Subject: Mobile inspection cell for glass bottles

We are a small firm that equips quality laboratories in glassworks, each order for a single customer. We need a mobile inspection cell that takes bottles from a tray, measures them one by one and puts them back by itself. We expect to sell 20 a year. This is a premium instrument: reliable results matter more than price.

The usual sample is 58 mm in diameter and 210 mm high, weighs 230 g and has a neck of 24 mm under its lip. Bodies go up to 60 mm. An operator loads 16 at a time. Special samples, placed singly, weigh up to 2 kg. The cell measures wall thickness from 1 to 10 mm all the way round, outer sizes, stress and weight. It also reads the mould number on the heel and looks at the base.

The cell is pushed from room to room through doors 1.1 m wide and 2.0 m high. It stands on a place 1.1 m wide and 1.25 m deep, and may weigh 250 kg. It runs from 230 V single phase and draws 600 W at most. Results appear on a 27 inch screen with a VESA 100 mount. We also want closed storage for 10 kg of reference bottles and tools.

People work beside it without a fence, so contact forces must respect ISO/TS 15066. Whoever stands at the screen must be shielded from broken glass. An emergency stop must be in reach both there and where the tray is loaded.

The air carries fine glass dust, and the cell is wiped down daily. We do our own service at the customer's site: any worn drive must be exchanged there within one shift, without sending the whole handling unit away.

## Design

**1. Handling: six axes rather than a gantry**

The sample must be lifted from a crowded tray, turned once before a thickness probe, tilted to show its base and held from the side with its mouth free. A four-axis arm cannot tilt it. A gantry would need extra wrist axes, and its portal would stand over the tray and the cameras. I choose a six-axis arm on the deck's centreline, behind its middle.

Held under the lip from above, a bottle's foot hangs 475 mm below the first wrist axis. To pass over its neighbours the foot must rise to 216 mm above the deck, so the wrist rises to 691. The links are 243.5 and 213 mm, 456.5 together. A pedestal and plate 238 mm high put the shoulder 390 mm above the deck, which leaves 301 mm to climb. Without them it would be 539 mm, out of reach.

The far corner of the tray is the limit. A full vertical lift there needs 456.7 mm. The path must therefore turn inward just before the top, where 25 mm lie between the bottle's foot and the next lip.

**2. Joints that can be changed on site**

A complete bought arm saves work, but a worn drive usually sends the whole arm away. I build six joint modules in three sizes from bought strain wave gears, frameless motors, bearings and brake solenoids. This costs more design and assembly work.

I size for 2 kg at the fingertips with everything stretched level. The payload alone loads the shoulder with 2 × 9.81 × 0.74 = 14.5 N m. The totals below include estimated masses of links and gripper.

| Axis | Needed | Rated / peak |
|---|---|---|
| Shoulder | about 39 N m | 28 / 56 |
| Elbow | about 20 N m | 14 / 28 |
| Wrist 1 | about 8 N m | 6 / 11 |
| Wrist 2 | about 7 N m | 6 / 11 |

The base turns about a vertical axis and wrist 3 about the tool's own, so gravity hardly loads them. They have the ratings of the shoulder and of the wrists.

- **Motors:** the gears turn 101:1, so peak torque asks 0.55, 0.28 and 0.11 N m of the motors, plus gear losses. Stators of 60, 50 and 38 mm should give about 0.8, 0.4 and 0.18, still to be tested.
- **Brakes:** a pin catches a star wheel, which slips at 0.6, 0.3 or 0.12 N m. That limits the shock at the joint to 61, 30 or 12 N m.
- **Structure:** crossed roller bearings of 80, 70 and 56 mm carry the outputs. Radial screws and one clocking pin join the modules, so each fits one way only.
- **Cables:** power and data run through the hollow shafts. Wrist 3 has a slip ring, so it can turn one sample after another before the probe without unwinding.

**3. Two grips on one pair of fingers**

V-shaped tips centre the neck, and the lip rests on a step, so the weight does not depend on friction. Pads on the fingers' sides hold the bottle from the side.

One pinion drives two racks. A 4 N m motor on a 9 mm pitch radius gives 4 / 0.009 / 2 = 222 N per rack, of which about 130 N should reach each finger after guide friction; the peak is 185 N. At that peak the 6061 finger, 10 × 16 mm at its root, sees 185 × 65 / 267 = 45 MPa, against a yield strength of about 240. The two M3 screws at its root are the weaker place: they take at least 185 × 65 / 5 / 2 = 1,200 N each, so their grade, preload and fatigue have to be worked out.

**4. Deck: measuring in front, loading behind**

The optical stations stand in the front half, inside a guard of 5 mm polycarbonate panes that rises 1,000 mm above the deck. At 637 mm it would end 1,537 mm above the floor and not fully cover the face of most standing adults. On top of the guard the stack light would reach 1,900 + 234 = 2,134 mm and not pass the door, so it hangs inside, on a bracket from the front rail. A full turn of wrist 2 could swing a bottle into the left pane, so the controller limits that joint to 20° one way and 120° the other. That is enough in the pose drawn. Stretched level, the arm holds the gripper 456.5 + 85 = 541.5 mm out and 131 mm aside, so 557 mm from the base's axis, while the guard begins 471 mm from it, so the other joints need limits too, which are still to be worked out. Tray, centring fixture and weighing module lie in the open rear half. A full enclosure would need a door with an interlock, opened for every tray.

- **Tray:** 4 × 4 windows of 63 mm. A sliding liner narrows all of them together, down to 57 mm.
- **Centring fixture:** four pins close on diameters from 68 down to 32 mm. It is turned by hand.
- **Stations:** a confocal probe for walls of 0.2 to 15 mm, a side camera with a telecentric lens, a polarisation camera over a lit window, and a 2 kg weighing module. The optical stations stand on slotted bases, so each is aligned and then clamped from above.

**5. A frame that rolls but stays still under the arm**

A welded frame would need machining after welding. I use 60 mm 6063 profile with closed faces, which wipes clean, joined by M8 screws into its core. Two cross members on angle brackets stand 220 mm apart, one in front of the pedestal and one behind it, under a 10 mm deck. The pedestal tube and its four posts are matched in length within 0.05 mm, so that the plate under the arm stays flat.

All four casters have brakes. On an uneven floor two diagonal casters can carry nearly everything: an estimated 200 kg, 10 kg in the drawer and 4 kg of bottles on the tray make 107 kg each. That is too much for casters rated at 100 kg, so I take them rated at 125. The sum puts the centre of gravity midway; about 100 mm off along the diagonal, one caster would reach its limit, so that centre must be calculated. The push bar is a 22 × 3 mm tube. A 300 N push in the middle of its 610 mm span gives 300 × 610 / 4 / 753 = 61 MPa; 6063-T6 yields at about 170.

The drawer runs in a sheet-metal well, which keeps its contents away from the electrics.

**6. Supply and stopping**

The mains ratings add up to 350 (arm) + 90 (computer) + 30 (screen) + 120 (24 V supply) = 590 W. The last figure is an output, but its listed loads are only 20 W each for network switch and probe controller and 5 W for the fan, so losses and relay coils fit within 600 W. The control box's outputs could ask for 48 × 7 + 24 × 2 = 384 W, more than its 350, so its maker must confirm that it limits its draw. One stop button is on the hand unit at the left front, one in a box beside the screen and one beside the fixture at the rear. The hand unit can be carried away from its holder, so its button alone would not do for the screen. All three open two channels of a safety relay: the arm brakes first, then two contactors in series cut its 48 V. A force sensor sits behind the gripper. A filter fan on the left feeds the cabinet, and a filtered outlet on the right lets the air out.

**7. Making 20 a year**

- Frame and guard: sawn profile, drilled in jigs.
- Guard panes: cut from polycarbonate sheet.
- Panels, deck and bases: laser-cut sheet, bent where needed.
- Joint housings and elbow knuckle: A356 sand castings, bored on the mill. Seven per cell do not pay for a die.
- Arm tubes, flanges and shafts: turned. Motor shafts are ground on their seats.
- Joint caps, finger pads and fingertips: laser-sintered PA12, without tooling.
- Gripper guide: C45, hardened and ground, because racks and jaws slide on it.

**8. Assembly and service**

1. Build the lower frame, floor and casters; set in the electrics while the top is open.
2. Slide in the side panels; add drawer, upper frame and deck.
3. Screw down the stations' bases with their stands and lights, then fit lenses, cameras, probe, tray and centring fixture.
4. Join the arm modules from the base outward, plug in the leads and close the caps.
5. Add gripper, guard, front stop button, screen and stack light, then the rear and front panels.

To change a drive, open the caps, unplug the leads and undo the radial screws. Front and rear panels unscrew for the electrics; a hatch in the pedestal reaches the arm's plug.

**9. Check against the brief**

- **16 bottles, bodies to 60 mm:** the tray holds them and all places are in reach, with the slanted lift at the far corner. The arm's clearance when it folds over the nearest places is to be tested.
- **2 kg:** to be tested. Stretched level, four joints exceed their rated torque even with the load's centre at the fingertips. A long sample's centre lies further out and brings the first wrist axis close to its peak, so heavy samples must be carried close in and hanging down. The buyer must also say how wide they are: the fixture ends at 68 mm, and a 2 kg container is likely to be wider. The 230 g bottle should stay within the ratings.
- **Walls of 1 to 10 mm:** within the probe's range. Accuracy of thickness, size and stress, mould reading and the view of the base: to be tested.
- **Weight to 2 kg:** within the weighing module's range, without reserve; accuracy to be tested.
- **Door 1.1 × 2.0 m:** met; 978 mm over the hand unit and outlet grille, 1,903 mm high.
- **Floor place:** met; 978 mm of the 1.1 m wide, and about 1.1 of the 1.25 m deep from the screen to the cord's bend.
- **250 kg:** met by estimate, about 200 kg. On an uneven floor, with drawer and tray full, two casters carry 107 kg each of the 125 they are rated for, if the load is centred.
- **230 V, 600 W:** met by the units' ratings, 590 W, since the 24 V supply runs well below its own, provided that the control box keeps to its 350 W.
- **27 inch screen, VESA 100:** met; a 27 inch monitor on a plate with holes 100 mm apart.
- **Storage for 10 kg:** partly met. The drawer takes about 18 of the usual bottles lying in one layer, which is 4 kg; the rest must be tools. The slides' load rating is to be confirmed. Question to the buyer: how many reference bottles must it hold, since the tools share that one layer?
- **ISO/TS 15066:** to be tested. The gripper's 185 N peak exceeds the 140 N allowed on fingers, so the current limit in its driver is set on each cell with a force gauge between the fingers, to 130 N. The open rear half relies on the arm's force limits.
- **Shield:** partly missed. The guard ends 900 + 1,000 = 1,900 mm above the floor, so it covers the face of most standing adults, but it is open at the top and glass can fly over it. The panes' resistance to flying glass is to be tested. The guard must get a pane across its top. In the pose drawn the first wrist axis stands 1,584 mm above the floor, and a bottle turned foot up reaches 1,584 + 475 = 2,059 mm, so it would strike that pane. The limits that keep arm and bottle below it and off the other panes, all joints together, have to be worked out first.
- **Stops:** met; a boxed button is fixed about 0.4 m from the tray's middle and another as far from the screen's, wherever the hand unit is.
- **Dust:** the arm's joints and caps are sealed and the cabinet's air is filtered, but the front and rear panels close with plain gaps and must get sealing strips. Glass dust would grind in the open slots of the gripper's greased guide, which needs wipers. Sealing and daily wiping are to be tested.
- **Drive exchange in one shift:** to be tested.
- **Price:** not costed.

The hand-turned fixture needs the operator and cannot take part in an unattended run. The 16 bottles go from the tray to the stations without it.

**10. Open top, one layer**

The guard's top is still open in the model, and no cell may be released until it is closed.

The buyer's answer decides whether the drawer needs a second layer. Its height, that of its well and the load on its slides would then have to be worked out anew. The model that follows has the one layer.

design.py (build123d, millimetres) builds the pieces and their assembly, and ends with product, the parts list, where each made piece names the folder of its shop programs. Its other words: bodies: what moves as one, the first standing still; joins: how the copies of a body hold; joints: a tree, each at 0 in the pose drawn; stops: copies that meet at the end of a range; couples: gears, screws, belts and cables; followers: pushed along until they touch; cables: drawn only; order: each copy with the way it comes from, and how far; show: about six seconds of the product at work; yearly: how many are made in a year; spec: the ratings, loads, sizes and flows of such a product; drives: what moves each axis; tools: tool points with their payload; tolerances: datums, sizes and fits that matter, by piece. Part 1 of 5:

FILE: design.py
"""Mobile glass container inspection cell: cabinet, guard, six-axis arm, gripper, tray and stations."""

import math
from contextlib import contextmanager
from functools import cache
from types import SimpleNamespace

from build123d import *


X, Y, Z = Vector(1, 0, 0), Vector(0, 1, 0), Vector(0, 0, 1)
CUT = Mode.SUBTRACT
SIDES = (-1, 1)
PITCH, FINE_PITCH = {2: 0.4, 2.5: 0.45, 3: 0.5, 4: 0.7, 5: 0.8, 6: 1, 8: 1.25, 12: 1.75, 16: 1.5}, 1  # fine: the M8 socket and the push buttons
CLEAR = {2: 2.4, 2.5: 2.9, 3: 3.4, 4: 4.5, 5: 5.5, 6: 6.6, 8: 9, 12: 13}
CAP_HEAD = {2: 3.8, 2.5: 4.5, 3: 5.5, 4: 7, 5: 8.5, 6: 10, 8: 13}  # ISO 4762
BUTTON_HEAD = {2.5: 4.7, 3: 5.7, 4: 7.6, 5: 9.5, 6: 10.5}  # ISO 7380
SUNK_HEAD = 2.24  # ISO 10642, times the thread

# Cabinet
WIDTH, DEPTH = 900, 950
FRAME_LOW, FRAME_TOP = 100, 890
BEAM, BEAM_WALL, BEAM_PAD, BEAM_CORE = 60, 2.5, 9, 6.8  # inside of the profile
SLOT_SET, SLOT_W, SLOT_DEEP = 10, 2.2, 6
PLUG_D, GUARD_PLUG_D, PLUG_SQUEEZE = 14, 10.2, 0.5
POST_X, POST_Y = (WIDTH - BEAM) / 2, (BEAM / 2, DEPTH - BEAM / 2)
SPAN_X, SPAN_Y = WIDTH - 2 * BEAM, DEPTH - 2 * BEAM
LOW_RAIL_Z, TOP_RAIL_Z = FRAME_LOW + BEAM / 2, FRAME_TOP - BEAM / 2
SHEET, PANEL_LAP = 1.5, 5.2
PANEL_X = WIDTH / 2 - SLOT_SET + SHEET / 2  # outer face
PANEL_LOW, PANEL_TOP = FRAME_LOW + BEAM - SLOT_DEEP, FRAME_TOP - BEAM + PANEL_LAP
FLOOR_T = 5
FLOOR_Z = FRAME_LOW + BEAM + FLOOR_T
DECK_T = 10
DECK_Z = FRAME_TOP + DECK_T
RAIL_SCREW_X, RAIL_SCREW_Y = (-250, 250), (-110, 110)  # from the middle of a rail
CROSS_Y, CROSS_SCREW_X = {530: 1, 810: -1}, (-60, 60)  # each with the side of its gussets
GUSSET, GUSSET_W, GUSSET_T, GUSSET_HOLE, GUSSET_SLOT = 40, 28, 5, 22, 8
CASTER_X, CASTER_PLATE, CASTER_SCREW_X, CASTER_NUT_ROOM = 378, (116, 50, 6), 338, 22
WHEEL_D, WHEEL_W, TRAIL, CASTER_YAW = 80, 30, 22, {-1: -88, 1: -92}
DOOR = (776, 541)
DOOR_Y, DOOR_Z = 6, 432.5
REAR_PANEL_H, PANEL_Y = 666, DEPTH - DOOR_Y  # screwed on like the front panel
DOOR_SCREW_X, DOOR_SCREW_Z = 376, (-220, 0, 220)
JAMB, JAMB_T, JAMB_L, JAMB_SCREW_Z = 30, 6, 500, (-150, 150)
BADGE, BADGE_Z, BADGE_SCREW = (280, 190, 2), 425, (130, 85)
PULL_L, PULL_PITCH, PULL_Z = 75, 50, (210, 664)
DRAWER_FRONT, DRAWER_Z, DRAWER_TRAVEL = (776, 113, 3), 762, 350
DRAWER_BOX = (744, 400, 70)
CARRIER, SLIDE_L, SLIDE_T, SLIDE_SCREW_Y = (6, 40, 920), 380, 12, (70, 330)
SHELF_X, SHELF_Y, SHELF_T, SHELF_LIP, SHELF_SCREW_Y = 430, (62, 435), 3, 20, (100, 400)  # carries the cables over the drawer
WELL_Y, WELL_Z, WELL_LIP, WELL_SCREW_Y, WELL_EARTH_AT = (8, 425), (704, 826), 15, (120, 280), (-298, 730)  # shuts the drawer off from the electrics
BAR_D, BAR_WALL, BAR_OFF, BAR_FOOT_X, BAR_SOCKET, BAR_SEAT = 22, 3, 45, 345, (305, 325), 11
BAR_SLEEVE_D, BAR_FLANGE = 15, (20, 2)
ISOLATOR_AT, LAMP_AT, VENT_AT, PENDANT_AT, GLAND_AT = (810, 790), (720, 780), (735, 660), (110, 735), (150, 500)  # y, z
OUTLET_AT, INLET_AT = (300, 400), (-250, 260)  # right and rear panel
VENT, VENT_CUT, VENT_SCREW, BUTTON_HOLE, HOLDER_SCREW = 150, 116, 66, 22.5, 30
ISOLATOR_SCREW, ISOLATOR_BODY = 24, (48, 54, 46)  # four screws keep the switch from turning

# Guard
GUARD, GUARD_CORE, GROOVE_W, GROOVE_DEEP = 30, 4.2, 8, 5
GUARD_X, GUARD_Y, GUARD_TOP = 432, (18, 435), 1900
GUARD_SPAN_X, GUARD_SPAN_Y = 2 * GUARD_X - GUARD, GUARD_Y[1] - GUARD_Y[0] - GUARD
GUARD_MID_Y = sum(GUARD_Y) / 2
GUARD_LOW_Z, GUARD_HIGH_Z = DECK_Z + GUARD / 2, GUARD_TOP - GUARD / 2
WINDOW_H = GUARD_TOP - DECK_Z - 2 * GUARD
PANE_T, PANE_LAP, STRIP_OUT = 5, 4, 3
SILL_SCREW_X, SILL_SCREW_Y = (-330, 330), (-80, 80)
LIGHT_BAR_Z, LIGHT_BAR_SCREW = 1491, 422
BEACON_AT, BEACON_Z, BEACON_D, BEACON_SCREW, BEACON_FLUTES = (-380, 73), 1610, 50, 14, 12  # inside the guard, so that the cell passes a door
BEACON_BRACKET = (66, 3)  # width and thickness
BEACON_TIERS = (63, 106, 160, 217, 234)  # tops of base, green, red, clear and lid
MONITOR, MONITOR_AT = (612, 360, 20), (72, -75, 1178)
VESA, MONITOR_CABLE_AT = 100, (150, 1100)
MOUNT, MOUNT_SCREW, MOUNT_ARM_SCREW = (90, 22, 35), 36, 22
MOUNT_SEAT = 5.4  # of the screws' heads

# Deck
ARM_AT = (0, 670)
PEDESTAL_H, PEDESTAL_D, PEDESTAL_WALL = 226, 100, 10
PEDESTAL_MATCH = 0.05  # tube and posts carry the plinth together, and are machined to length within this
HATCH, HATCH_CORNER, HATCH_Z, HATCH_SCREW, HATCH_COVER = (60, 100), 10, 140, 58, (90, 132)  # a hand reaches the arm's plug from the rear; the cover's angle and height
PLINTH, PLINTH_T, PLINTH_POST, PLINTH_POST_AT = 220, 12, 30, 88
TIE_BAR, TIE_BAR_Z = (220, 14, 8), 1066
ARM_Z = DECK_Z + PEDESTAL_H + PLINTH_T
TRAY_AT, TRAY, TRAY_PITCH, TRAY_WINDOW = (-290, 785), (310, 320), 68, 63
TRAY_SCREW, TRAY_CORNER_SCREW, TRAY_NOTCH, TRAY_KNOB, TRAY_SHIFT = (120, 151), (145, 150), 20, (68, -146), 4
TRAY_BASE_T, TRAY_GAP, TRAY_LINER_T, TRAY_TOP_T = 6, 33, 12, 2
HOOD, HOOD_AT, HOOD_FOOT, HOOD_LIP, HOOD_SCREW_Y = (165, 265, 240), (-312, 333), 20, 30, 100
LENS_Z, LENS_D, LENS_STAND = 130, 80, (100, 12)  # inside the dark housing
MAST_AT, MAST_D, MAST_H, CLIP_Z = (-300, 95), 18, 262, (87, 167, 245)
CONDUIT_D, CONDUIT_BORE, GLAND_HOLE = 18, 12, 16.5
TALL_CONDUIT_AT, SHORT_CONDUIT_AT = (-324, 95), (-374, 100)
TALL_CONDUIT, SHORT_CONDUIT = (250, 40), (75, 35)  # straight rise, bend radius
PROBE_AT, PROBE_STAND, PROBE_D, PROBE_Z = (-70, 295), (100, 10, 180), 20, 195
PANEL_LIGHT, LIGHT_FOOT, LIGHT_SCREW, LIGHT_RIM, FILM_T = (200, 18, 205), (16, 29), 90, 15, 0.3
BACKLIGHT_AT = (-42, 154)  # lights the heel's mould number from the side
STRESS_AT, STRESS_LIGHT_AT = (220, HOOD_AT[1]), (320, HOOD_AT[1])  # on the side camera's axis and open toward the arm
LIGHT_BOX, LIGHT_BOX_SCREW = (160, 35), 70
CAMERA_POST, CAMERA_POST_OFF, CAMERA_ARM, CAMERA_SLOT = (40, 390, 10), 110, (146, 40, 10), (140, 380)  # the arm is set in height along the slot
CAMERA, CAMERA_SCREW_Z, CAMERA_Z, CLAMP_SCREW = (29, 42), (-36, -14), 312, 12  # the lens's mount above the deck
LENS_RINGS, LENS_RIBS = (9, 27), 24
BASE_T, BASE_SLOT, STAND_SCREW = 6, 12, 30  # each station is aligned on a slotted base, and screwed down from above
SCALE_AT, SCALE_SCREW, SCALE_H = (300, 660), 50, 59
FIXTURE_AT, FIXTURE, FIXTURE_SCREW = (-40, 868), (130, 42), 56
DISC_D, DISC_T, DISC_GAP, PIVOT_D = 120, 4, 9, 16
PIVOT_HEAD, PIVOT_SPIGOT, SPRING_GAP, DISC_RECESS = (26, 1.5), 12, 0.7, 2.3
PIN_R, PIN_NECK, PIN_D, PIN_H, PIN_SHOE, CAM_TURN = (22, 40), 6, 12, 28, (18, 4), 50
STOP_AT, STOP_BOX, STOP_SCREW = (110, 865), (68, 50), 27  # a second stop button at the loading place
FRONT_STOP_AT, STOP_PLATE, STOP_PLATE_SCREW = (-290, 968), (80, 102, 6), 26  # and a third beside the screen: x, z
CABLE_HOLE, PLUG_HOLE = 20, 32  # an RJ45 plug passes the first; an HDMI plug or the arm's passes the second
DECK_WAYS = {"arm": ARM_AT, "tall": TALL_CONDUIT_AT, "short": SHORT_CONDUIT_AT, "beacon": (-376, 74), "monitor": (120, 80), "stress": (235, 180), "fixture": FIXTURE_AT,
             "backlight": BACKLIGHT_AT, "upright": STRESS_LIGHT_AT, "box": STRESS_AT, "scale": SCALE_AT, "side camera": (-376, HOOD_AT[1]), "stop": STOP_AT}

# Electrics on the cabinet floor
CONTROL_BOX, CONTROL_BOX_AT = (460, 255, 450), (110, 640)
COMPUTER, COMPUTER_AT = (260, 200, 90), (200, 260)
GAUGE, GAUGE_AT = (200, 160, 120), (-180, 260)
UNIT_EAR = 10
GEAR_PLATE, GEAR_PLATE_T, GEAR_PLATE_AT, GEAR_PLATE_FOOT = (480, 380), 2, (-140, 440), 40  # it faces the front panel
CHEEK, CHEEK_FOOT, CHEEK_SCREW = (65, 25), 28, (50, 17)  # depth at the floor and at the top; the screw from the face and from the side
EARTH_AT, DECK_EARTH_AT = (-175, 120), (-250, 650)  # on the electrical plate; under the tray
EARTH_STUD_Z, EARTH_STUD_X, EARTH_STUD_Y, STUD_FLANGE = 240, -330, 400, 0.8
DIN_L, DIN_Z, DIN_SCREW = 460, 260, 220  # EN 60715, 35 x 7.5
DIN_UNITS = {"Inlet terminals": ([-200], 24, 60, 45), "Terminal block": ([-158], 50, 60, 45), "Breaker": ([-112], 36, 85, 70), "Power supply": ([-60], 60, 125, 115), "Safety relay": ([-14], 23, 100, 110),
             "Contactor": ([26, 73], 45, 78, 90), "Inrush limiter": ([117], 36, 90, 60), "Network switch": ([170], 50, 110, 85)}  # places on the rail, width, height, depth

# Arm
SHOULDER_H, UPPER_ARM, FOREARM, TOOL_REACH = 152, 243.5, 213, 92
FOREARM_OFF, WRIST_OFF = 27, 131
HEADING, UPPER_ARM_ANGLE, FOREARM_ANGLE, JAW_HEADING = -67, 105, 16, 25
GEAR_RATIO = 100
SPIGOT, SOCKET_DEEP, RADIAL_AT, FIT = 9, 9.5, 5, 0.02  # joints between modules
COLLAR, GAP, GEAR_FACE, BAND_T, RIM_SLOPE, CAP_WALL, CAP_RIM, CAP_STEP = 2, 2.5, 4, 1.5, 20, 2.5, 6, 0.8
BEARING_W, SEAL_W, PLATE_T, PILLAR_H, BOARD_T = 5, 3, 7, 8, 1.6
PILLAR_ANGLES, BRAKE_ANGLE, LEAD_ANGLE = (60, 180, 300), 120, 270
BAND_STRETCH, LEAD_SLOT = 0.0205, 6
CLOCK_PIN, CLOCK_ANGLE, CLOCK_AT, CLOCK_PROUD, CLOCK_CORNER = (3, 6), 90, 4, 1.5, 1.25  # a pin stands out of each spigot and enters a slot in its socket
CLOCK_SLOT_DEEP = CLOCK_AT + CLOCK_PIN[0] / 2 + 0.5
MARK_D, MARK_UP = 1.5, 3  # mastering holes: a two-pin gauge spans each joint's band at its zero
PRELOAD_GAP, WAVE_FLAT, FORK_PLAY = 1, (0.25, 1.5), 0.07  # the room of the bearings' wave spring; the flats that drive the wave generator, beyond the nose and high; the play at each flat
HUB_Z, HUB_WALL, TUBE_PRESS, TUBE_OVER, TUBE_FLAT = -7, 3, 0.015, 0.008, 0.1  # the cable tube's seat in the output flange; its free end is turned to k5, and its flat lies this far beyond that
SPIDER_UP, SPIDER_T, SPIDER_ARM, SPIDER_STUD, SHORT_THREAD = 6, 4, 5, 8, 5
PILOT_H, WAVE_Z, TRACK_UNDER = 2.5, (7, 17), 0.05  # a seal's track is thinner than the seat behind it
TUBE_Z = GEAR_FACE + PILOT_H - SEAL_W
STAR_T, STAR_TOOTH, STAR_SEAT, CLUTCH_T, WAY_D, WAY_UP, NOTCH = 3, 3, 1.5, 0.5, 22, 6, (8, 12)
RING_D, RING_T, RING_GAP, SENSOR_R = 30, 1.5, 1.3, 11.2  # a ring runs 0.4 over its chip; the field of its 1.28 poles dies out within the board
SOCKET_ANGLES = {"branch": 36, "tube": -36, "motor": 240, "brake": 150}
NANO_FIT_H, MICRO_FIT_H, BRAKE_PLUG_H = 16, 17.6, 8  # with the plug in
THIN_WIRE, THICK_WIRE, BRAKE_WIRE, WIRE_BEND = 1.5, 1.8, 1.2, 3.2  # 20, 18 and 24 AWG; a bend's radius in diameters
GASKET_T, GASKET_GAP, JOURNAL_OVER = 2, 1.35, 0.01  # the foam is squeezed by a third; the journals are ground to m5


def joint_size(**given):
    """All sizes of one joint module."""
    j = SimpleNamespace(**given)
    j.branch_r, j.spigot_r, j.bore_r = j.r - 1, j.r - 6 - (j.radial_m > 3), j.r - 6 - (j.m < 3)
    j.ring_r, j.race_r = j.spigot_r - 2 - j.radial_m, j.gear_r - 8
    j.rim_z, j.top = j.rise + j.r + 2 - j.r * math.tan(math.radians(RIM_SLOPE)), j.rise + j.r + 10
    j.bearing_z = j.gear_top + SEAL_W + 1
    j.stator_z, j.plate_z = j.bearing_z + BEARING_W + 1, j.rise - 3
    j.stator_top, j.star_z = j.plate_z - 2, j.plate_z + 1 + BEARING_W + STAR_SEAT
    j.board_z = j.plate_z + PLATE_T + PILLAR_H
    j.ring_z, j.board_top = j.board_z - RING_GAP - RING_T, j.board_z + BOARD_T
    j.pillar_r = j.bore_r - j.m - 1.3  # leaves room for a socket wrench
    j.spider_z, j.tube_step = j.board_top + SPIDER_UP, j.board_top + RING_GAP + RING_T
    j.boss_z, j.tube_top = j.spider_z + SPIDER_T + j.upper_pillar, j.spider_z + SPIDER_T + 1
    j.nose_d, j.seat_r, j.star_r = j.shaft_d - 2, j.shaft_d / 2 + 2, max(j.shaft_d / 2 + 6, RING_D / 2 - 1.5)
    j.lead_r, j.bus_r, j.brake_lead_r = j.stator_r - 3, j.bore_r - 3.5, j.star_r + 8.5
    j.lead_top_r = max(j.lead_r, RING_D / 2 + 6)
    j.sockets = {lead: turn((j.plug_r, 0), a) for lead, a in SOCKET_ANGLES.items()}
    j.loop_z = j.board_top + j.plug_h + WIRE_BEND * j.wire + 0.5
    j.gear_screws, j.out_screws = ring(j.gear_r - 3.8, j.bolts, 180 / j.bolts), ring((j.race_r + j.spline_r) / 2, j.bolts, 180 / j.bolts)
    j.radial_angles = [k * 360 / j.count + (45 if j.count == 4 else 0) for k in range(j.count)]
    j.mark_angle = j.radial_angles[0] - 180 / j.count
    j.brake_screws = [turn((j.star_r + 6, s * 7), BRAKE_ANGLE) for s in SIDES]
    j.pillars = [turn((j.pillar_r, 0), a) for a in PILLAR_ANGLES]
    return j


def turn(point, angle):
    c, s = math.cos(math.radians(angle)), math.sin(math.radians(angle))
    return point[0] * c - point[1] * s, point[0] * s + point[1] * c


def ring(radius, count, start=0):
    return [turn((radius, 0), start + k * 360 / count) for k in range(count)]


def grid(xs, ys, about=(0, 0)):
    return [(about[0] + x, about[1] + y) for x in xs for y in ys]


def both(size):
    return -size, size


WIDE_TUBE = dict(tube_d=12, tube_bore=8, end_d=10, guide="6700", guide_d=15, guide_w=4)  # the cable tube, its turned ends and the bearing of its free end
NARROW_TUBE = dict(tube_d=8, tube_bore=5.5, end_d=7, guide="MR117", guide_d=11, guide_w=3)
LARGE = joint_size(name="Large", r=45, rise=65, reach=55, band=7, gear=17, gear_r=40, gear_top=28, spline_r=22, stator_r=30, rotor_r=18, shaft_d=17, bearing="6803", bearing_d=26,
                   m=3, out_m=4, radial_m=4, count=6, torque=(28, 56), speed=180, amps=6, gear_g=560, motor_g=290,
                   slip=0.6, upper_pillar=20, plug_r=33, plug_h=MICRO_FIT_H, wire=THICK_WIRE, bolts=12, gear_screw=30, **WIDE_TUBE)
MEDIUM = joint_size(name="Medium", r=38, rise=55, reach=45, band=6, gear=14, gear_r=35, gear_top=22, spline_r=18, stator_r=25, rotor_r=15, shaft_d=17, bearing="6803", bearing_d=26,
                    m=3, out_m=3, radial_m=3, count=6, torque=(14, 28), speed=180, amps=3, gear_g=350, motor_g=150,
                    slip=0.3, upper_pillar=15, plug_r=27, plug_h=NANO_FIT_H, wire=THIN_WIRE, bolts=12, gear_screw=25, **WIDE_TUBE)
SMALL = joint_size(name="Small", r=32, rise=49, reach=36, band=5, gear=11, gear_r=28, gear_top=20, spline_r=14, stator_r=19, rotor_r=11.5, shaft_d=12, bearing="6801", bearing_d=21,
                   m=2.5, out_m=2.5, radial_m=3, count=4, torque=(6, 11), speed=360, amps=2.5, gear_g=210, motor_g=90,
                   slip=0.12, upper_pillar=8, plug_r=21.4, plug_h=NANO_FIT_H, wire=THIN_WIRE, bolts=8, gear_screw=20, **NARROW_TUBE)
FOOT_D, FOOT_H, FOOT_SKIRT, FOOT_CIRCLE, FOOT_FLANGE = 128, SHOULDER_H - LARGE.rise, 24, 110, 10
FOOT_BORE, FOOT_POCKET = 90, 14
FOOT_PIN_ANGLE, FOOT_PIN_SEAT, FOOT_SLOT = 20, (5.02, 7), 3  # one dowel stands in a hole, the other in a slot
FOOT_PINS = ring(FOOT_CIRCLE / 2, 2, FOOT_PIN_ANGLE)
FOOT_SOCKET, FOOT_SOCKET_SCREWS = (22, -34), ring(19, 2)  # its two ends
UPPER_TUBE_D, FORE_TUBE_D, TUBE_WALL, FLARE = 66, 54, 4, 16
KNUCKLE_RISE, KNUCKLE_REACH = LARGE.rise + LARGE.reach - MEDIUM.rise - FOREARM_OFF, 44
LONG_REACH = WRIST_OFF - FOREARM_OFF - SMALL.rise
UPPER_TUBE_L, FORE_TUBE_L = UPPER_ARM - LARGE.reach - MEDIUM.reach, FOREARM - KNUCKLE_REACH - SMALL.reach
TOOL_L, TOOL_D, TOOL_CIRCLE, TOOL_RECESS, TOOL_PIN = TOOL_REACH - SMALL.rise, 63, 50, 31.5, 6  # ISO 9409-1-50-4-M6
TOOL_PLUG_Z, TOOL_PLUG_ANGLE = 16, 112.5
SENSOR_Z, SENSOR_D, SENSOR_T, SENSOR_HUB, SENSOR_GAP, TOOL_T = 22, 55, 6, 24, 0.5, 10.5
SENSOR_SCREWS, HUB_SCREWS = ring(24.3, 4), ring(8, 4, 45)
SENSOR_PIN, HUB_PIN = turn(SENSOR_SCREWS[0], 45), turn(HUB_SCREWS[0], 45)
HUB_END = TOOL_L - TOOL_T + 1

# Gripper: z = 0 is the tool flange's face
GRIP_D, GRIP_WAIST, COUPLING_H, COUPLING_SPIGOT, GRIP_END = 75, 54, 14, (66, 8), 106
GRIP_WAIST_Z, GRIP_FLARE = (52, 75), (20, 13)
SCALLOP_D, SCALLOP_R, SCALLOP_Z, SCALLOP_ANGLES = 20, 38, (-46, -82), range(45, 360, 90)  # the centre line of each pair of scallops in the flares
GRIP_BORE, GRIP_CHAMBER, GRIP_WEB, GUIDE_T, GUIDE_SCREW = 44, 70, (90, 95), 5, 27
GUIDE_D, GUIDE_SINK, GUIDE_PIN, GRIP_LAND, GRIP_CORNER, COUPLING_PIN_ANGLE = 72, 2, (11, GUIDE_SCREW), 22, 3, 22.5
MODULE, TEETH, RACK_H, RACK_BACK, RACK_ENDS, STROKE = 1, 18, 8, 19.5, (-28, 3.5), 25
TONGUE_Y, TONGUE_W, TONGUE_ENDS, TONGUE_SCREW = 14, 6, (-24, 0), (-19, -5)
SLIDE_PLAY, GRIP_CEILING = 0.04, 97.5  # on each face of the guide; the racks stay clear of the body
GRIP_MOTOR_D, GRIP_MOTOR_L, GRIP_MOTOR_SCREW, GRIP_SHAFT_D = 32, 56, 13, 8
JAW_T, FINGER, FINGER_SET, FINGER_STEP, FINGER_TIP = 6, (10, 16, 68), 8, 12, 6
PAD, PAD_Z, TIP_H, TIP_STEP, TIP_V, TIP_SCREW, TIP_SEAT = (18, 24, 4), 44, 8, 1.5, 30, 3.5, 5.6
PAD_V, LOW_PAD_BACK = 2.5, (0.55, 1.1)  # the lower pads stand back and slope as the bottle's cone does
NECK_D, BOTTLE_D, BOTTLE_H = 24, 58, 210
LABEL_Z, KNURLS, HEEL_DOTS = (24, 98), 40, (0, 6, 12, 18, 36, 54, 60, 66, 72)  # the dots are the mould's number
V_DEEP = FINGER[1] / 2 * math.tan(math.radians(TIP_V))
JAW_AT = NECK_D / 2 / math.cos(math.radians(TIP_V)) - V_DEEP  # from the axis to a fingertip's horns, shut on the neck


# ---------------------------------------------------------------- features


def outline(points):
    """A closed outline; a third number at a point is its chamfer or, with a minus, its radius."""
    corners, rounds = [], [point for point in points if len(point) > 2 and point[2] < 0]
    for before, point, after in zip([points[-1], *points], points, [*points[1:], points[0]]):
        here = Vector(point[:2])
        corners += [here + (Vector(o[:2]) - here).normalized() * point[2] for o in (before, after)] if len(point) > 2 and point not in rounds else [here]
    face = Face(Wire.make_polygon(corners))
    for x, y, radius in rounds:
        face = face.fillet_2d(-radius, face.vertices().sort_by_distance((x, y, 0))[:1])
    return face


def turned(profile, mode=Mode.ADD, plane=Plane.XY):
    """Revolves (r, z) points about the plane's normal."""
    section = Plane(plane.origin, x_dir=plane.x_dir, z_dir=-plane.y_dir)
    revolve(section.location * outline(profile), Axis(plane.origin, plane.z_dir), mode=mode)


def slab(points, plane, thickness, mode=Mode.ADD):
    extrude(plane.location * outline(points), thickness, dir=plane.z_dir, mode=mode)


def block(xs, ys, zs, mode=Mode.ADD):
    with Locations(tuple(sum(v) / 2 for v in (xs, ys, zs))):
        Box(*(abs(v[1] - v[0]) for v in (xs, ys, zs)), mode=mode)


def rod(d, start, way, length, mode=Mode.ADD):
    with Locations(Plane(Vector(*start), z_dir=way)):
        Cylinder(d / 2, length, align=(Align.CENTER, Align.CENTER, Align.MIN), mode=mode)


def hole(d, start, way, depth):
    rod(d, start, way, depth, CUT)


def holes(d, points, z, depth):
    """Holes along z from the height z; a negative depth goes down."""
    with Locations(*[(x, y, z + depth / 2) for x, y in points]):
        Cylinder(d / 2, abs(depth), mode=CUT)


def pointed(d, start, way, depth):
    """A blind hole with the drill's point; a thread ends 1.5 pitches short of it."""
    pitch = PITCH.get(d, 0)
    core = (d - pitch) / 2
    thread_end = [(d / 2, depth - 1.5 * pitch), (core, depth - 1.5 * pitch)] if pitch else []
    turned([(0, 0), (d / 2, 0), *thread_end, (core, depth), (0, depth + 0.6 * core)], CUT, Plane(Vector(*start), z_dir=way))


def countersunk(m, start, way, depth):
    head, shank = SUNK_HEAD * m / 2, CLEAR[m] / 2
    turned([(0, 0), (head, 0), (shank, head - shank), (shank, depth), (0, depth)], CUT, Plane(Vector(*start), z_dir=way))


def counterbored(m, start, way, head_depth, depth):
    hole(CAP_HEAD[m] + 0.5, start, way, head_depth)
    hole(CLEAR[m], start, way, depth)


def plate(length, width, thickness, corner=2, about=(0, 0), z=0, mode=Mode.ADD):
    with BuildSketch(Plane.XY.offset(z)) as sketch, Locations(about):
        RectangleRounded(length, width, corner)
    extrude(Plane.XY.offset(z).location * sketch.sketch_local, thickness, dir=Z, mode=mode)


def sleeve(inner_r, outer_r, z0, z1):
    turned([(inner_r, z0), (outer_r, z0), (outer_r, z1), (inner_r, z1)])


def folded(points, thickness):
    """The section of a strip bent square at each inner point of its outer face, turning left; the inside radius is one thickness."""
    path = [Vector(p) for p in points]
    inward = [Z.cross((b - a).normalized()) * thickness for a, b in zip(path, path[1:])]
    inner = [p + a + b for p, a, b in zip(path, [Vector(), *inward], [*inward, Vector()])]
    face = Face(Wire.make_polygon(path + inner[::-1]))
    for corners, radius in ((path, 2 * thickness), (inner, thickness)):
        face = face.fillet_2d(radius, [v for v in face.vertices() if any((Vector(v) - c).length < 1e-6 for c in corners[1:-1])])
    return face


def spoke(angle):
    return Vector(*turn((1, 0), angle))


def frame(origin, z_dir=Z, x_dir=None):
    return Plane(Vector(*origin), x_dir=x_dir, z_dir=z_dir).location


# ---------------------------------------------------------------- arm


def branch_face(j, reach=None):
    return Plane((reach or j.reach, 0, j.rise), x_dir=Y, z_dir=X)


def rim_plane(j):
    return Plane((0, 0, j.rim_z), x_dir=Y, z_dir=(-math.sin(math.radians(RIM_SLOPE)), 0, math.cos(math.radians(RIM_SLOPE))))


KNUCKLE_RIM = Plane((0, 0, 0), x_dir=Y, z_dir=-Z)
KNUCKLE_BRANCH = Plane((KNUCKLE_REACH, 0, KNUCKLE_RISE), x_dir=Y, z_dir=X)


def radial_screws(j, face):
    """Places of the screws round a socket whose mouth is that plane."""
    return [face.location * frame(spoke(a) * j.branch_r - Z * RADIAL_AT, spoke(a), Z) for a in j.radial_angles]


def clock_slot(face, r, angle=CLOCK_ANGLE):
    """In the wall of a bore of radius r, open at its mouth."""
    reach = CLOCK_PROUD + CLOCK_CORNER
    with BuildSketch() as s, PolarLocations(r, 1, angle):
        RectangleRounded(2 * reach, CLOCK_PIN[0] + FIT, CLOCK_CORNER)
    extrude(face.location * s.sketch_local, CLOCK_SLOT_DEEP, dir=-face.z_dir, mode=CUT)


def clock_hole(r, z, wall, angle=CLOCK_ANGLE):
    hole(CLOCK_PIN[0] - FIT, spoke(angle) * r + Z * z, -spoke(angle), wall)


def mastering_hole(j, face, r, z):
    way = Plane(face.location * Rot(0, 0, j.mark_angle)).x_dir
    pointed(MARK_D, face.origin + way * r + face.z_dir * z, -way, MARK_D)


def socket(j, face, depth):
    """The seat of a neighbour's spigot, with the cable's room behind it."""
    room = [(j.ring_r, -SOCKET_DEEP), (j.ring_r, -depth), (0, -depth)] if depth > SOCKET_DEEP else [(0, -SOCKET_DEEP)]
    turned([(0, 0), (j.spigot_r + 0.3, 0), (j.spigot_r, -0.3), (j.spigot_r, -SOCKET_DEEP), *room], CUT, face)
    for place in radial_screws(j, face):
        countersunk(j.radial_m, place.position, -Plane(place).z_dir, j.branch_r - j.spigot_r + 1)
    clock_slot(face, j.spigot_r)
    mastering_hole(j, face, j.branch_r, -MARK_UP)


def spigot_holes(j, shoulder, way):
    """The screws' threads and the pin's hole in a spigot that points that way along z."""
    wall = j.spigot_r - j.ring_r + 1
    for a in j.radial_angles:
        hole(j.radial_m, spoke(a) * j.spigot_r + Z * (shoulder + way * RADIAL_AT), -spoke(a), wall)
    clock_hole(j.spigot_r, shoulder + way * CLOCK_AT, wall)


def blend(part, radius):
    """Rounds the crease between a barrel and its branch."""
    fillet([e for e in part.edges() if e.geom_type == GeomType.BSPLINE], radius)


def housing_bore(j):
    """(r, z) from the gear's seat past seal, wave spring, bearing and stator to the board's room."""
    seal_r, bearing_r, spring_z = j.shaft_d / 2 + 3, (j.bearing_d + FIT) / 2, j.bearing_z - PRELOAD_GAP
    return [(j.gear_r + 0.3, GAP), (j.gear_r, GAP + 0.3), (j.gear_r, j.gear_top), (seal_r, j.gear_top, 0.3), (seal_r, spring_z), (bearing_r, spring_z),
            (bearing_r, j.stator_z - 1, 0.3), (j.stator_r - 2, j.stator_z - 1), (j.stator_r - 2, j.stator_z), (j.stator_r, j.stator_z), (j.stator_r, j.plate_z),
            (j.bore_r, j.plate_z), (j.bore_r, j.top)]


def housing(j, reach):
    with BuildPart() as p:
        rod(2 * j.r, (0, 0, GAP), Z, j.top)
        rod(2 * j.branch_r, (0, 0, j.rise), X, reach)
        blend(p, 2.5)
        split(bisect_by=rim_plane(j), keep=Keep.BOTTOM)
        turned([(j.r - BAND_T, 0), (j.r + 1, 0), (j.r + 1, j.band), (j.r - BAND_T, j.band)], CUT)
        turned([(0, GAP), *housing_bore(j), (0, j.top)], CUT)
        socket(j, branch_face(j, reach), SOCKET_DEEP + reach - j.reach)
        hole(WAY_D, (j.bore_r - 4, 0, j.rise + WAY_UP), X, j.reach - j.bore_r)
        holes(j.m, j.gear_screws, j.gear_top, GEAR_FACE + 4 + j.gear_screw + 3 - j.gear_top)
        holes(j.m, j.pillars, j.plate_z, -8)
        mastering_hole(j, Plane.XY, j.r, j.band + MARK_UP)
    return p.part


def cap(j):
    """The blue lid: three bosses sit on the pillars, and its slanted rim presses the gasket. The crown steps in above the rim."""
    crown_step = split(plain_ring(j.r - CAP_STEP, j.r + 1, j.rise, j.top), rim_plane(j).offset(CAP_RIM), Keep.TOP)
    with BuildPart() as p:
        turned([(0, j.rise), (j.r, j.rise), (j.r, j.top - 6), (j.r - 7, j.top - 1), (j.r - 14, j.top), (0, j.top)])
        fillet([e for e in p.edges().filter_by(GeomType.CIRCLE) if e.center().Z > j.top - 7], 3)
        turned([(0, j.rise), (j.r - CAP_WALL, j.rise), (j.r - CAP_WALL, j.top - 7.5), (j.r - 9, j.top - 3), (0, j.top - 3)], CUT)
        split(bisect_by=rim_plane(j).offset(GASKET_GAP), keep=Keep.TOP)
        add(crown_step, mode=CUT)
        if j is SMALL:  # a square socket keeps the slip ring from turning, and leaves it 1 of end play
            plate(16, 16, 3.2, 1, z=j.top - 6)
            block(both(6.2), both(6.2), (j.top - 6, j.top - 2), CUT)
        for x, y in j.pillars:
            rod(CAP_HEAD[j.m] + 3, (x, y, j.boss_z), Z, j.top - j.boss_z - 2.8)
            counterbored(j.m, (x, y, j.top), -Z, j.top - j.boss_z - 4, j.top - j.boss_z)
    return p.part


def cap_gasket(j):
    """Drawn as cut, before the cap squeezes it."""
    with BuildPart() as p:
        with BuildSketch():
            for r, mode in ((j.r - 0.6, Mode.ADD), (j.bore_r + 0.8, CUT)):
                SlotOverall(2 * r / math.cos(math.radians(RIM_SLOPE)), 2 * r, rotation=90, mode=mode)
        extrude(amount=GASKET_T)
    return p.part


def spider(j):
    """On the pillars, it holds the bearing of the cable tube's free end; the tube centres it as it is screwed down."""
    with BuildPart() as p:
        with BuildSketch():
            Circle(j.guide_d / 2 + 3)
            with PolarLocations(0, len(PILLAR_ANGLES), PILLAR_ANGLES[0]):
                Rectangle(j.pillar_r, SPIDER_ARM, align=(Align.MIN, Align.CENTER))
            with Locations(*j.pillars):
                Circle(j.m + 0.8)
        extrude(amount=SPIDER_T)
        holes(j.guide_d + FIT, [(0, 0)], 0, SPIDER_T)
        holes(CLEAR[j.m], j.pillars, 0, SPIDER_T)
    return p.part


def output_flange(j):
    """Its hub is the cable tube's seat, and its pilot holds the seal that keeps the gear's grease out of the hollow shaft."""
    collar_r, pilot_r, seal_r, tube_r, top = j.r - 2.7, j.spline_r - FIT, j.nose_d / 2 + 3, j.end_d / 2, GEAR_FACE + PILOT_H
    with BuildPart() as p:
        turned([(j.ring_r, -SPIGOT, 0.3), (j.spigot_r - FIT, -SPIGOT, 0.5), (j.spigot_r - FIT, 0), (collar_r, 0), (collar_r, COLLAR, 0.3), (j.race_r - 0.5, COLLAR),
                (j.race_r - 0.5, GEAR_FACE), (pilot_r, GEAR_FACE), (pilot_r, top, 0.3), (seal_r, top, 0.3), (seal_r, TUBE_Z), (tube_r, TUBE_Z, 0.2), (tube_r, HUB_Z), (j.ring_r, HUB_Z)])
        with BuildSketch(Plane.XY.offset(HUB_Z)):
            Circle(j.ring_r)
            Circle(tube_r + HUB_WALL, mode=CUT)
        extrude(amount=-2 - HUB_Z, mode=CUT)
        spigot_holes(j, 0, -1)
        holes(CLEAR[j.out_m], j.out_screws, -2, GEAR_FACE + 2)
    return p.part


def cable_tube(j):
    """Its foot is pressed into the output flange up to the shoulder; its free end carries the encoder ring and runs in the spider's bearing."""
    r, bore, foot, end = j.tube_d / 2, j.tube_bore / 2, (j.end_d + TUBE_PRESS) / 2, (j.end_d + TUBE_OVER) / 2
    with BuildPart() as p:
        turned([(bore, HUB_Z), (foot, HUB_Z, 0.3), (foot, TUBE_Z), (r, TUBE_Z), (r, j.tube_step), (end, j.tube_step), (end, j.tube_top, 0.3), (bore, j.tube_top)])
        block((j.end_d / 2 + TUBE_FLAT, r), both(r), (j.board_top + RING_GAP - 0.3, j.tube_step), CUT)
    return p.part


def motor_shaft(j):
    """From the nose: a seal's track, the wave generator's slip seat, its shoulder with two flats, a second track, bearing, rotor, bearing, star and encoder ring."""
    r, nose, bore = (j.shaft_d + JOURNAL_OVER) / 2, (j.nose_d - FIT) / 2, j.tube_d / 2 + 0.3
    track, nose_track = (j.shaft_d - TRACK_UNDER) / 2, (j.nose_d - TRACK_UNDER) / 2
    low, high = j.bearing_z + BEARING_W, j.plate_z + 1
    with BuildPart() as p:
        turned([(bore, GEAR_FACE), (nose_track, GEAR_FACE, 0.3), (nose_track, WAVE_Z[0]), (nose, WAVE_Z[0]), (nose, WAVE_Z[1]), (track, WAVE_Z[1], 0.3), (track, j.bearing_z), (r, j.bearing_z),
                (r, low), (r + 1.2, low), (r + 1.2, j.stator_z), (j.seat_r + 1, j.stator_z), (j.seat_r + 1, j.stator_z + 1), (j.seat_r - FIT, j.stator_z + 1),
                (j.seat_r - FIT, j.stator_top, 0.3), (r + 1.2, j.stator_top), (r + 1.2, high), (r, high), (r, j.ring_z, 0.3), (bore, j.ring_z)])
        for s in SIDES:
            block(both(r), (s * (j.nose_d / 2 + WAVE_FLAT[0]), s * r), (WAVE_Z[1], WAVE_Z[1] + WAVE_FLAT[1]), CUT)
    return p.part


def bearing_plate(j):
    r, seat = j.bore_r - FIT, (j.bearing_d + FIT) / 2
    with BuildPart() as p:
        turned([(seat, 0, 0.3), (r, 0, 0.5), (r, PLATE_T, 0.3), (seat - 1, PLATE_T), (seat - 1, BEARING_W + 1), (seat, BEARING_W + 1)])
        block((j.bore_r - NOTCH[0], j.bore_r), both(NOTCH[1] / 2), (0, PLATE_T), CUT)
        block(both(LEAD_SLOT / 2), (-j.bore_r, 2.5 - j.lead_r), (0, PLATE_T), CUT)
        holes(CLEAR[j.m], j.pillars, 0, PLATE_T)
        holes(2, j.brake_screws, 0, PLATE_T)
    return p.part


def brake_star(j):
    """Its teeth widen outward, so that they draw the brake's pin in rather than push it out."""
    root = j.star_r - STAR_TOOTH
    with BuildPart() as p:
        with BuildSketch():
            Circle(root)
            with PolarLocations(0, 6, 30):
                add(outline([(root - 0.6, -1.05), (j.star_r - 0.2, -2.2), (j.star_r - 0.2, 2.2), (root - 0.6, 1.05)]))
        extrude(amount=STAR_T)
        holes(j.shaft_d + 2 * CLUTCH_T + 0.01, [(0, 0)], 0, STAR_T)  # H7
    return p.part


def clutch_ring(j):
    """A corrugated spring band: it lets the star slip at the joint's peak torque when the pin falls in at speed. Drawn plain and squeezed"""
    return plain_ring(j.shaft_d / 2 - 0.02, j.shaft_d / 2 + CLUTCH_T + 0.025, 0, STAR_T)


def star_spacer(j):
    """On the bearing's inner ring, it is the stop for the star."""
    return plain_ring(j.shaft_d / 2 + 0.05, j.shaft_d / 2 + 1.25, 0, STAR_SEAT)


def driver_board(j):
    """The leads of bus, brake and motor come up through three notches; their plugs go in on top."""
    notches = ((0, j.bore_r - NOTCH[0], NOTCH[1]), (BRAKE_ANGLE, j.brake_lead_r - 1.5, 5), (LEAD_ANGLE, j.lead_top_r - 3, LEAD_SLOT + 1))
    with BuildPart() as p:
        sleeve(j.tube_d / 2 + 0.75, j.bore_r - 0.3, 0, BOARD_T)
        with BuildSketch():
            for angle, floor, width in notches:
                with PolarLocations(floor, 1, angle):
                    RectangleRounded(j.bore_r, width, 1, align=(Align.MIN, Align.CENTER))
        extrude(amount=BOARD_T, mode=CUT)
        holes(j.m + 0.2, j.pillars, 0, BOARD_T)
    return p.part


def race(j, shift):
    """The V of the crossed rollers' track, which lies between the two rings."""
    middle = (GEAR_FACE + j.gear_top - 3) / 2 + 2
    return [(j.race_r + shift, middle - 1.5), (j.race_r + shift + 1.2, middle), (j.race_r + shift, middle + 1.5)]


def roller_ring(j):
    with BuildPart() as p:
        turned([(j.race_r, GEAR_FACE + 0.5), *race(j, 0), (j.race_r, j.gear_top - 2), (j.gear_r - FIT, j.gear_top - 2), (j.gear_r - FIT, GEAR_FACE + 0.5, 0.3)])
        for x, y in j.gear_screws:
            counterbored(j.m, (x, y, GEAR_FACE), Z, 4, j.gear_top)
    return p.part


def circular_spline(j):
    with BuildPart() as p:
        turned([(j.spline_r, GEAR_FACE, 0.3), (j.race_r - 0.04, GEAR_FACE), *race(j, -0.04), (j.race_r - 0.04, j.gear_top - 3), (j.spline_r, j.gear_top - 3)])
        holes(j.out_m, j.out_screws, GEAR_FACE, 9)
    return p.part


def flexspline(j):
    r, top = j.spline_r - 0.05, j.gear_top
    with BuildPart() as p:
        turned([(r - 0.5, GEAR_FACE + 3), (r, GEAR_FACE + 3), (r, top - 1.5), (j.race_r, top - 1.5), (j.race_r, top - 2), (j.gear_r - FIT, top - 2), (j.gear_r - FIT, top),
                (j.race_r, top), (j.race_r, top - 1), (r - 0.5, top - 1)])
        holes(CLEAR[j.m], j.gear_screws, top, -2)
    return p.part


def wave_generator(j):
    """Its hub slips onto the shaft's nose, and its fork takes the torque from the flats."""
    r, bore, (z, top) = j.spline_r - 0.6, j.nose_d / 2, WAVE_Z
    fork = top + WAVE_FLAT[1] - 0.2
    with BuildPart() as p:
        turned([(bore, z), (r, z), (r, z + 6), (bore + 3, z + 6), (bore + 3, fork), (bore + 0.3, fork), (bore + 0.3, top), (bore, top - 0.3)])
        block(both(r), both(bore + WAVE_FLAT[0] + FORK_PLAY), (top, fork), CUT)
    return p.part


def plain_ring(inner_r, outer_r, z0, z1):
    with BuildPart() as p:
        sleeve(inner_r, outer_r, z0, z1)
    return p.part


def ball_track(r, width, ridge):
    """The balls are drawn as a ridge on the inner ring that runs in the outer ring's groove"""
    return [(r, 0), (r, width / 2 - ridge), (r + ridge, width / 2), (r, width / 2 + ridge), (r, width)]


def ball_ring(bore, wall, width, outside=None):
    """The inner ring of a ball bearing or, with its outside diameter, the outer one."""
    back, track = (outside / 2, bore / 2 + wall) if outside else (bore / 2, bore / 2 + wall - 0.05)
    with BuildPart() as p:
        turned([(back, 0), *ball_track(track, width, wall / 2), (back, width)])
    return p.part


def inner_ring(j):
    return ball_ring(j.shaft_d, 1.5, BEARING_W)


def outer_ring(j):
    return ball_ring(j.shaft_d, 1.5, BEARING_W, j.bearing_d)


def tube_inner_ring(j):
    return ball_ring(j.end_d, 1, j.guide_w)


def tube_outer_ring(j):
    return ball_ring(j.end_d, 1, j.guide_w, j.guide_d)


def preload_spring(j):
    """Under the front bearing's floating outer ring, it draws the shaft against the rear bearing. Drawn plain, and a little higher than its gap"""
    return plain_ring(j.shaft_d / 2 + 3, j.bearing_d / 2 - 0.15, 0, PRELOAD_GAP + 0.1)


def shaft_seal(d):
    """Its open side, at z = 0, faces the grease."""
    r = d / 2
    with BuildPart() as p:
        turned([(r + 2.3, 0), (r + 3, 0), (r + 3, SEAL_W), (r + 0.6, SEAL_W), (r - TRACK_UNDER, 1), (r + 0.6, 0.6), (r + 1.2, SEAL_W - 0.7), (r + 2.3, SEAL_W - 0.7)])
    return p.part


def motor_encoder_ring(j):
    """A steel cup on the shaft's end; its tracks look up at the board."""
    hub, bore = (j.shaft_d + JOURNAL_OVER) / 2 + FIT, j.tube_d / 2 + 0.5
    with BuildPart() as p:
        turned([(hub, -1.6, 0.2), (hub + 1.5, -1.6), (hub + 1.5, 0), (RING_D / 2, 0), (RING_D / 2, RING_T), (bore, RING_T), (bore, 0), (hub, 0)])
    return p.part


def output_encoder_ring(j):
    """Its tracks look down at the board. The tube's step sets its gap and the flat its angle; the bearing's inner ring lands on its neck."""
    r, end, top = j.tube_d / 2 + FIT, (j.end_d + TUBE_OVER) / 2, SPIDER_UP - RING_GAP
    with BuildPart() as p:
        turned([(r, 0, 0.3), (RING_D / 2, 0), (RING_D / 2, RING_T), (end + 3, RING_T), (end + 3, top - 1), (end + 0.8, top - 1), (end + 0.8, top), (end, top), (end, RING_T), (r, RING_T)])
        block((j.end_d / 2 + TUBE_FLAT + FIT, r + 1), both(r), (0, RING_T))
    return p.part


def band(j):
    """Its bore is drawn as moulded, before it is stretched on."""
    return plain_ring((j.r - BAND_T) * (1 - BAND_STRETCH), j.r + 0.6, 0.2, j.band)


def glide_ring(j):
    return plain_ring(j.r - 2.65, j.r - BAND_T, 0.2, GAP)


def motor_rotor(j):
    return plain_ring(j.seat_r, j.rotor_r, j.stator_z + 1, j.stator_top - 1)


def stator(j):
    gap_r, r, low, top = j.rotor_r + 0.4, j.stator_r - FIT, j.stator_z, j.stator_top
    with BuildPart() as p:
        turned([(gap_r + 1, low), (r, low, 0.3), (r, top - 2), (r - 1, top - 2), (r - 1, top, 0.5), (gap_r + 1, top), (gap_r, top - 2), (gap_r, low + 2)])
    return p.part


def brake_solenoid(j):
    """Drawn released: without current its spring pushes the pin in between the star's teeth."""
    with BuildPart() as p:
        block((j.star_r + 2, min(j.star_r + 12, j.bore_r - 1)), both(4.5), (0, 7))
        block((j.star_r + 3.5, j.star_r + 8.5), both(9.2), (0, 1))
        rod(2.5, (j.star_r + 0.4, 0, 0.5 + STAR_T / 2), X, 2)
        holes(CLEAR[2], grid([j.star_r + 6], both(7)), 0, 1)
    return p.part


def pillar(m, length, stud, deep=6):
    with BuildPart() as p:
        with BuildSketch():
            RegularPolygon(m / 2 + 1, 6, major_radius=False, rotation=30)
        extrude(amount=length)
        rod(m, (0, 0, 0), -Z, stud)
        hole(m, (0, 0, length), -Z, deep)
    return p.part


def latched_socket(xs, width, latch, height):
    """A socket with its keyed plug in it, about the middle of its pins; the latch looks along -x, toward the joint's axis."""
    with BuildPart() as p:
        block(xs, both(width / 2), (0, 0.6 * height))
        block((xs[0] + 0.3, xs[1] - 0.3), both(width / 2 - 0.3), (0, height))
        block((xs[0] - latch, xs[0]), both(2.6), (0.3 * height, 0.6 * height))
        block((xs[0] - latch + 0.8, xs[0] + 0.3), both(1.5), (0.6 * height, height - 1))
    return p.part


def make_board_socket():
    return latched_socket(both(3), 5.9, 2.8, NANO_FIT_H)


def make_large_board_socket():
    return latched_socket((-3.4, 4), 10.1, 3.4, MICRO_FIT_H)


def make_motor_socket():
    return latched_socket(both(1.75), 8.4, 2.8, NANO_FIT_H)


def make_brake_socket():
    """With its keyed plug in it."""
    with BuildPart() as p:
        block((-1.7, 2.8), both(2.95), (0, 6))
        block((-1.2, 2.3), both(2.9), (0, BRAKE_PLUG_H))
    return p.part


def make_foot_socket():
    """The arm's socket in the plinth, with a keyed plug in each end."""
    top, bottom = FOOT_SOCKET
    with BuildPart() as p:
        turned([(0, bottom), (7, bottom), (11, bottom + 10), (11, -PLINTH_T), (14.5, -PLINTH_T, 0.5), (14.5, 0), (23, 0), (23, 3), (12, 3), (12, 12), (9, 12), (9, top, 1), (0, top)])
        holes(CLEAR[3], FOOT_SOCKET_SCREWS, 0, 3)
    return p.part


def make_slip_ring_rotor():
    bore = (SMALL.end_d + TUBE_OVER) / 2
    with BuildPart() as p:
        turned([(bore, -1.5), (4.6, -1.5), (4.6, 1), (3, 1), (3, 9), (0, 9), (0, 0), (bore, 0)])
    return p.part


def make_slip_ring_stator():
    top = SMALL.top - 3 - SMALL.tube_top
    with BuildPart() as p:
        turned([(3.05, 1.1), (6, 1.1), (6, top), (0, top), (0, 9.1), (3.05, 9.1)])
        block(both(6), both(6), (top - 3, top))
    return p.part

def make_arm_foot():
    j = LARGE
    with BuildPart() as p:
        turned([(FOOT_BORE / 2, 0, 0.5), (FOOT_D / 2, 0, 0.5), (FOOT_D / 2, FOOT_SKIRT), (j.branch_r, FOOT_H - 12), (j.branch_r, FOOT_H), (j.spigot_r - 1, FOOT_H), (j.spigot_r - 1, 62), (FOOT_BORE / 2, 46)])
        socket(j, Plane.XY.offset(FOOT_H), SOCKET_DEEP)
        with BuildSketch(Plane.XY.offset(FOOT_FLANGE)), PolarLocations(FOOT_CIRCLE / 2 + 10, 4, 45):
            SlotCenterToCenter(20, FOOT_POCKET)
        extrude(amount=FOOT_H, mode=CUT)
        holes(CLEAR[6], ring(FOOT_CIRCLE / 2, 4, 45), 0, FOOT_FLANGE)
        holes(FOOT_PIN_SEAT[0], FOOT_PINS[:1], 0, FOOT_PIN_SEAT[1])
        with BuildSketch(), Locations(FOOT_PINS[1]):
            SlotCenterToCenter(FOOT_SLOT, FOOT_PIN_SEAT[0], rotation=FOOT_PIN_ANGLE)
        extrude(amount=FOOT_PIN_SEAT[1], mode=CUT)
    return p.part


def link_tube(low, high, d, length):
    """A bright tube that flares to a spigot at each end."""
    bore = min(d / 2 - TUBE_WALL, high.ring_r)
    with BuildPart() as p:
        ends = [[(max(j.ring_r, bore), -SPIGOT), (j.spigot_r - FIT, -SPIGOT, 0.5), (j.spigot_r - FIT, 0), (j.r - BAND_T, 0), (j.r - BAND_T, j.band), (j.r - 0.5, j.band),
                 (j.r - 0.5, j.band + 3, -4), (d / 2, j.band + FLARE + 2, -20)] for j in (low, high)]
        inside = [[(bore, 12), (j.ring_r, 4)] if j.ring_r > bore else [] for j in (low, high)]
        turned([*inside[0], *ends[0], *[(r, length - z, *c) for r, z, *c in reversed(inside[1] + ends[1])]])
        spigot_holes(low, 0, -1)
        spigot_holes(high, length, 1)
    return p.part


def make_upper_arm_tube():
    return link_tube(LARGE, MEDIUM, UPPER_TUBE_D, UPPER_TUBE_L)


def make_forearm_tube():
    return link_tube(SMALL, SMALL, FORE_TUBE_D, FORE_TUBE_L)


def knuckle_body(rim, reach):
    r = MEDIUM.branch_r
    with BuildPart() as p:
        with BuildSketch(Plane.XZ):
            with BuildLine():
                Polyline((0, KNUCKLE_RISE + r), (0, rim), (r, rim), (r, KNUCKLE_RISE))
                CenterArc((0, KNUCKLE_RISE), r, 0, 90)
            make_face()
        revolve(axis=Axis.Z)
        rod(2 * SMALL.branch_r, (0, 0, KNUCKLE_RISE), X, reach)
        fillet([e for e in p.edges() if abs(math.hypot((e @ 0.3).Y, (e @ 0.3).Z - KNUCKLE_RISE) - SMALL.branch_r) < 0.01 and e.geom_type != GeomType.LINE and (e @ 0.3).X < r + 0.1], 2)
    return p.part


def make_elbow_knuckle():
    with BuildPart() as p:
        add(knuckle_body(0, KNUCKLE_REACH))
        socket(MEDIUM, KNUCKLE_RIM, KNUCKLE_RISE + 17)
        socket(SMALL, KNUCKLE_BRANCH, KNUCKLE_REACH - 14)
    return p.part


def make_sensor_housing():
    """Screwed to the last joint; it carries the force sensor's outer ring and the tool's socket."""
    j, rim = SMALL, TOOL_T + SENSOR_GAP - TOOL_L
    with BuildPart() as p:
        turned([(j.ring_r, -SENSOR_Z), (SENSOR_D / 2, -SENSOR_Z), (SENSOR_D / 2, rim, 0.3), (TOOL_D / 2, rim, 0.3), (TOOL_D / 2, -12), (j.branch_r, -11.5), (j.branch_r, 0), (j.ring_r, 0)])
        socket(j, Plane.XY, SOCKET_DEEP)
        holes(3, SENSOR_SCREWS, -SENSOR_Z, 9)
        holes(CLOCK_PIN[0] - FIT, [SENSOR_PIN], -SENSOR_Z, 5)
        hole(8, spoke(TOOL_PLUG_ANGLE) * TOOL_D / 2 - Z * TOOL_PLUG_Z, -spoke(TOOL_PLUG_ANGLE), TOOL_D / 2 - j.ring_r + 1)  # fine thread
    return p.part


def make_force_sensor():
    """Four gauged spokes join the outer ring to the hub; all of the tool's load passes through them."""
    top, low = -SENSOR_Z - 1, -SENSOR_Z - SENSOR_T
    with BuildPart() as p:
        turned([(20, low), (SENSOR_D / 2 - FIT, low), (SENSOR_D / 2 - FIT, -SENSOR_Z, 0.3), (20, -SENSOR_Z)])
        turned([(0, -HUB_END), (SENSOR_HUB / 2 - FIT, -HUB_END, 0.3), (SENSOR_HUB / 2 - FIT, top), (0, top)])
        with BuildSketch(Plane.XY.offset(low)), PolarLocations(16, 4, 45):
            Rectangle(10, 4)
        extrude(amount=top - low)
        holes(CLEAR[3], SENSOR_SCREWS, low, SENSOR_T)
        holes(3, HUB_SCREWS, -HUB_END, 8)
        holes(CLOCK_PIN[0] + FIT, [SENSOR_PIN], low, SENSOR_T)
        holes(CLOCK_PIN[0] + FIT, [HUB_PIN], -HUB_END, 5)
    return p.part


def make_tool_flange():
    """It hangs on the sensor's hub alone, clear of the housing."""
    top = TOOL_T - TOOL_L
    with BuildPart() as p:
        turned([(4, -HUB_END), (4, 6 - TOOL_L), (TOOL_RECESS / 2, 6 - TOOL_L), (TOOL_RECESS / 2, -TOOL_L, 0.5), (TOOL_D / 2, -TOOL_L, 0.5), (TOOL_D / 2, top, 0.3),
                (SENSOR_HUB / 2, top), (SENSOR_HUB / 2, -HUB_END)])
        for x, y in HUB_SCREWS:
            countersunk(3, (x, y, 6 - TOOL_L), Z, TOOL_L - 6 - HUB_END)
        holes(CLOCK_PIN[0] - FIT, [HUB_PIN], 6 - TOOL_L, TOOL_L - 6 - HUB_END)
        holes(6, ring(TOOL_CIRCLE / 2, 4, 45), -TOOL_L, TOOL_T)
        holes(TOOL_PIN + 0.02, [(0, TOOL_CIRCLE / 2)], -TOOL_L, TOOL_T)
    return p.part


def make_tool_plug():
    """The M8 tool socket with the gripper's angled plug on it; z points out of the sensor housing."""
    with BuildPart() as p:
        rod(8, (0, 0, -8), Z, 8)
        rod(10, (0, 0, 0), Z, 20)
        rod(7, (0, 0, 15.5), X, 9)
    return p.part


# ---------------------------------------------------------------- gripper

GRIP_RADIAL_Z = -COUPLING_H - COUPLING_SPIGOT[1] / 2
RACK_Z = -GRIP_END + SLIDE_PLAY
PITCH_R, PINION_BORE = MODULE * TEETH / 2, GRIP_SHAFT_D + 0.03
KEY, KEY_SEAT, KEYWAY = (2, 6), 2.8, 5  # DIN 6885; seat and keyway from the axis
JAW_Z = -GRIP_END - GUIDE_T - SLIDE_PLAY
GUIDE_SCREWS = [(0, s * GUIDE_SCREW) for s in SIDES]


def make_coupling():
    low, spigot_r = -COUPLING_H - COUPLING_SPIGOT[1], COUPLING_SPIGOT[0] / 2 - FIT
    with BuildPart() as p:
        turned([(12, 4), (TOOL_RECESS / 2 - FIT, 4, 0.5), (TOOL_RECESS / 2 - FIT, 0), (GRIP_D / 2, 0, 1), (GRIP_D / 2, -COUPLING_H), (spigot_r, -COUPLING_H), (spigot_r, low, 0.5), (17, low), (17, -4), (12, -4)])
        for x, y in ring(TOOL_CIRCLE / 2, 4, 45):
            counterbored(6, (x, y, low), Z, -low - 8, -low)
        holes(TOOL_PIN - 0.02, [(0, TOOL_CIRCLE / 2)], 0, -7)
        for a in range(0, 360, 90):
            hole(3, spoke(a) * spigot_r + Z * GRIP_RADIAL_Z, -spoke(a), 9)
        clock_hole(spigot_r, -COUPLING_H - CLOCK_AT, spigot_r - 16, COUPLING_PIN_ANGLE)
        hole(4.5, spoke(TOOL_PLUG_ANGLE) * GRIP_D / 2 - Z * 8, -spoke(TOOL_PLUG_ANGLE), GRIP_D / 2 - 16)
    return p.part


def rack_chamber(inset=0):
    """The racks' room between the two lands that carry the guide."""
    with BuildSketch() as s:
        Circle(GRIP_CHAMBER / 2 - inset)
        Rectangle(GRIP_CHAMBER + 2, 2 * (GRIP_LAND - inset), mode=Mode.INTERSECT)
        if inset < GRIP_CORNER:
            fillet([v for v in s.vertices() if abs(v.Y) > 1], GRIP_CORNER - inset)
    return s.sketch
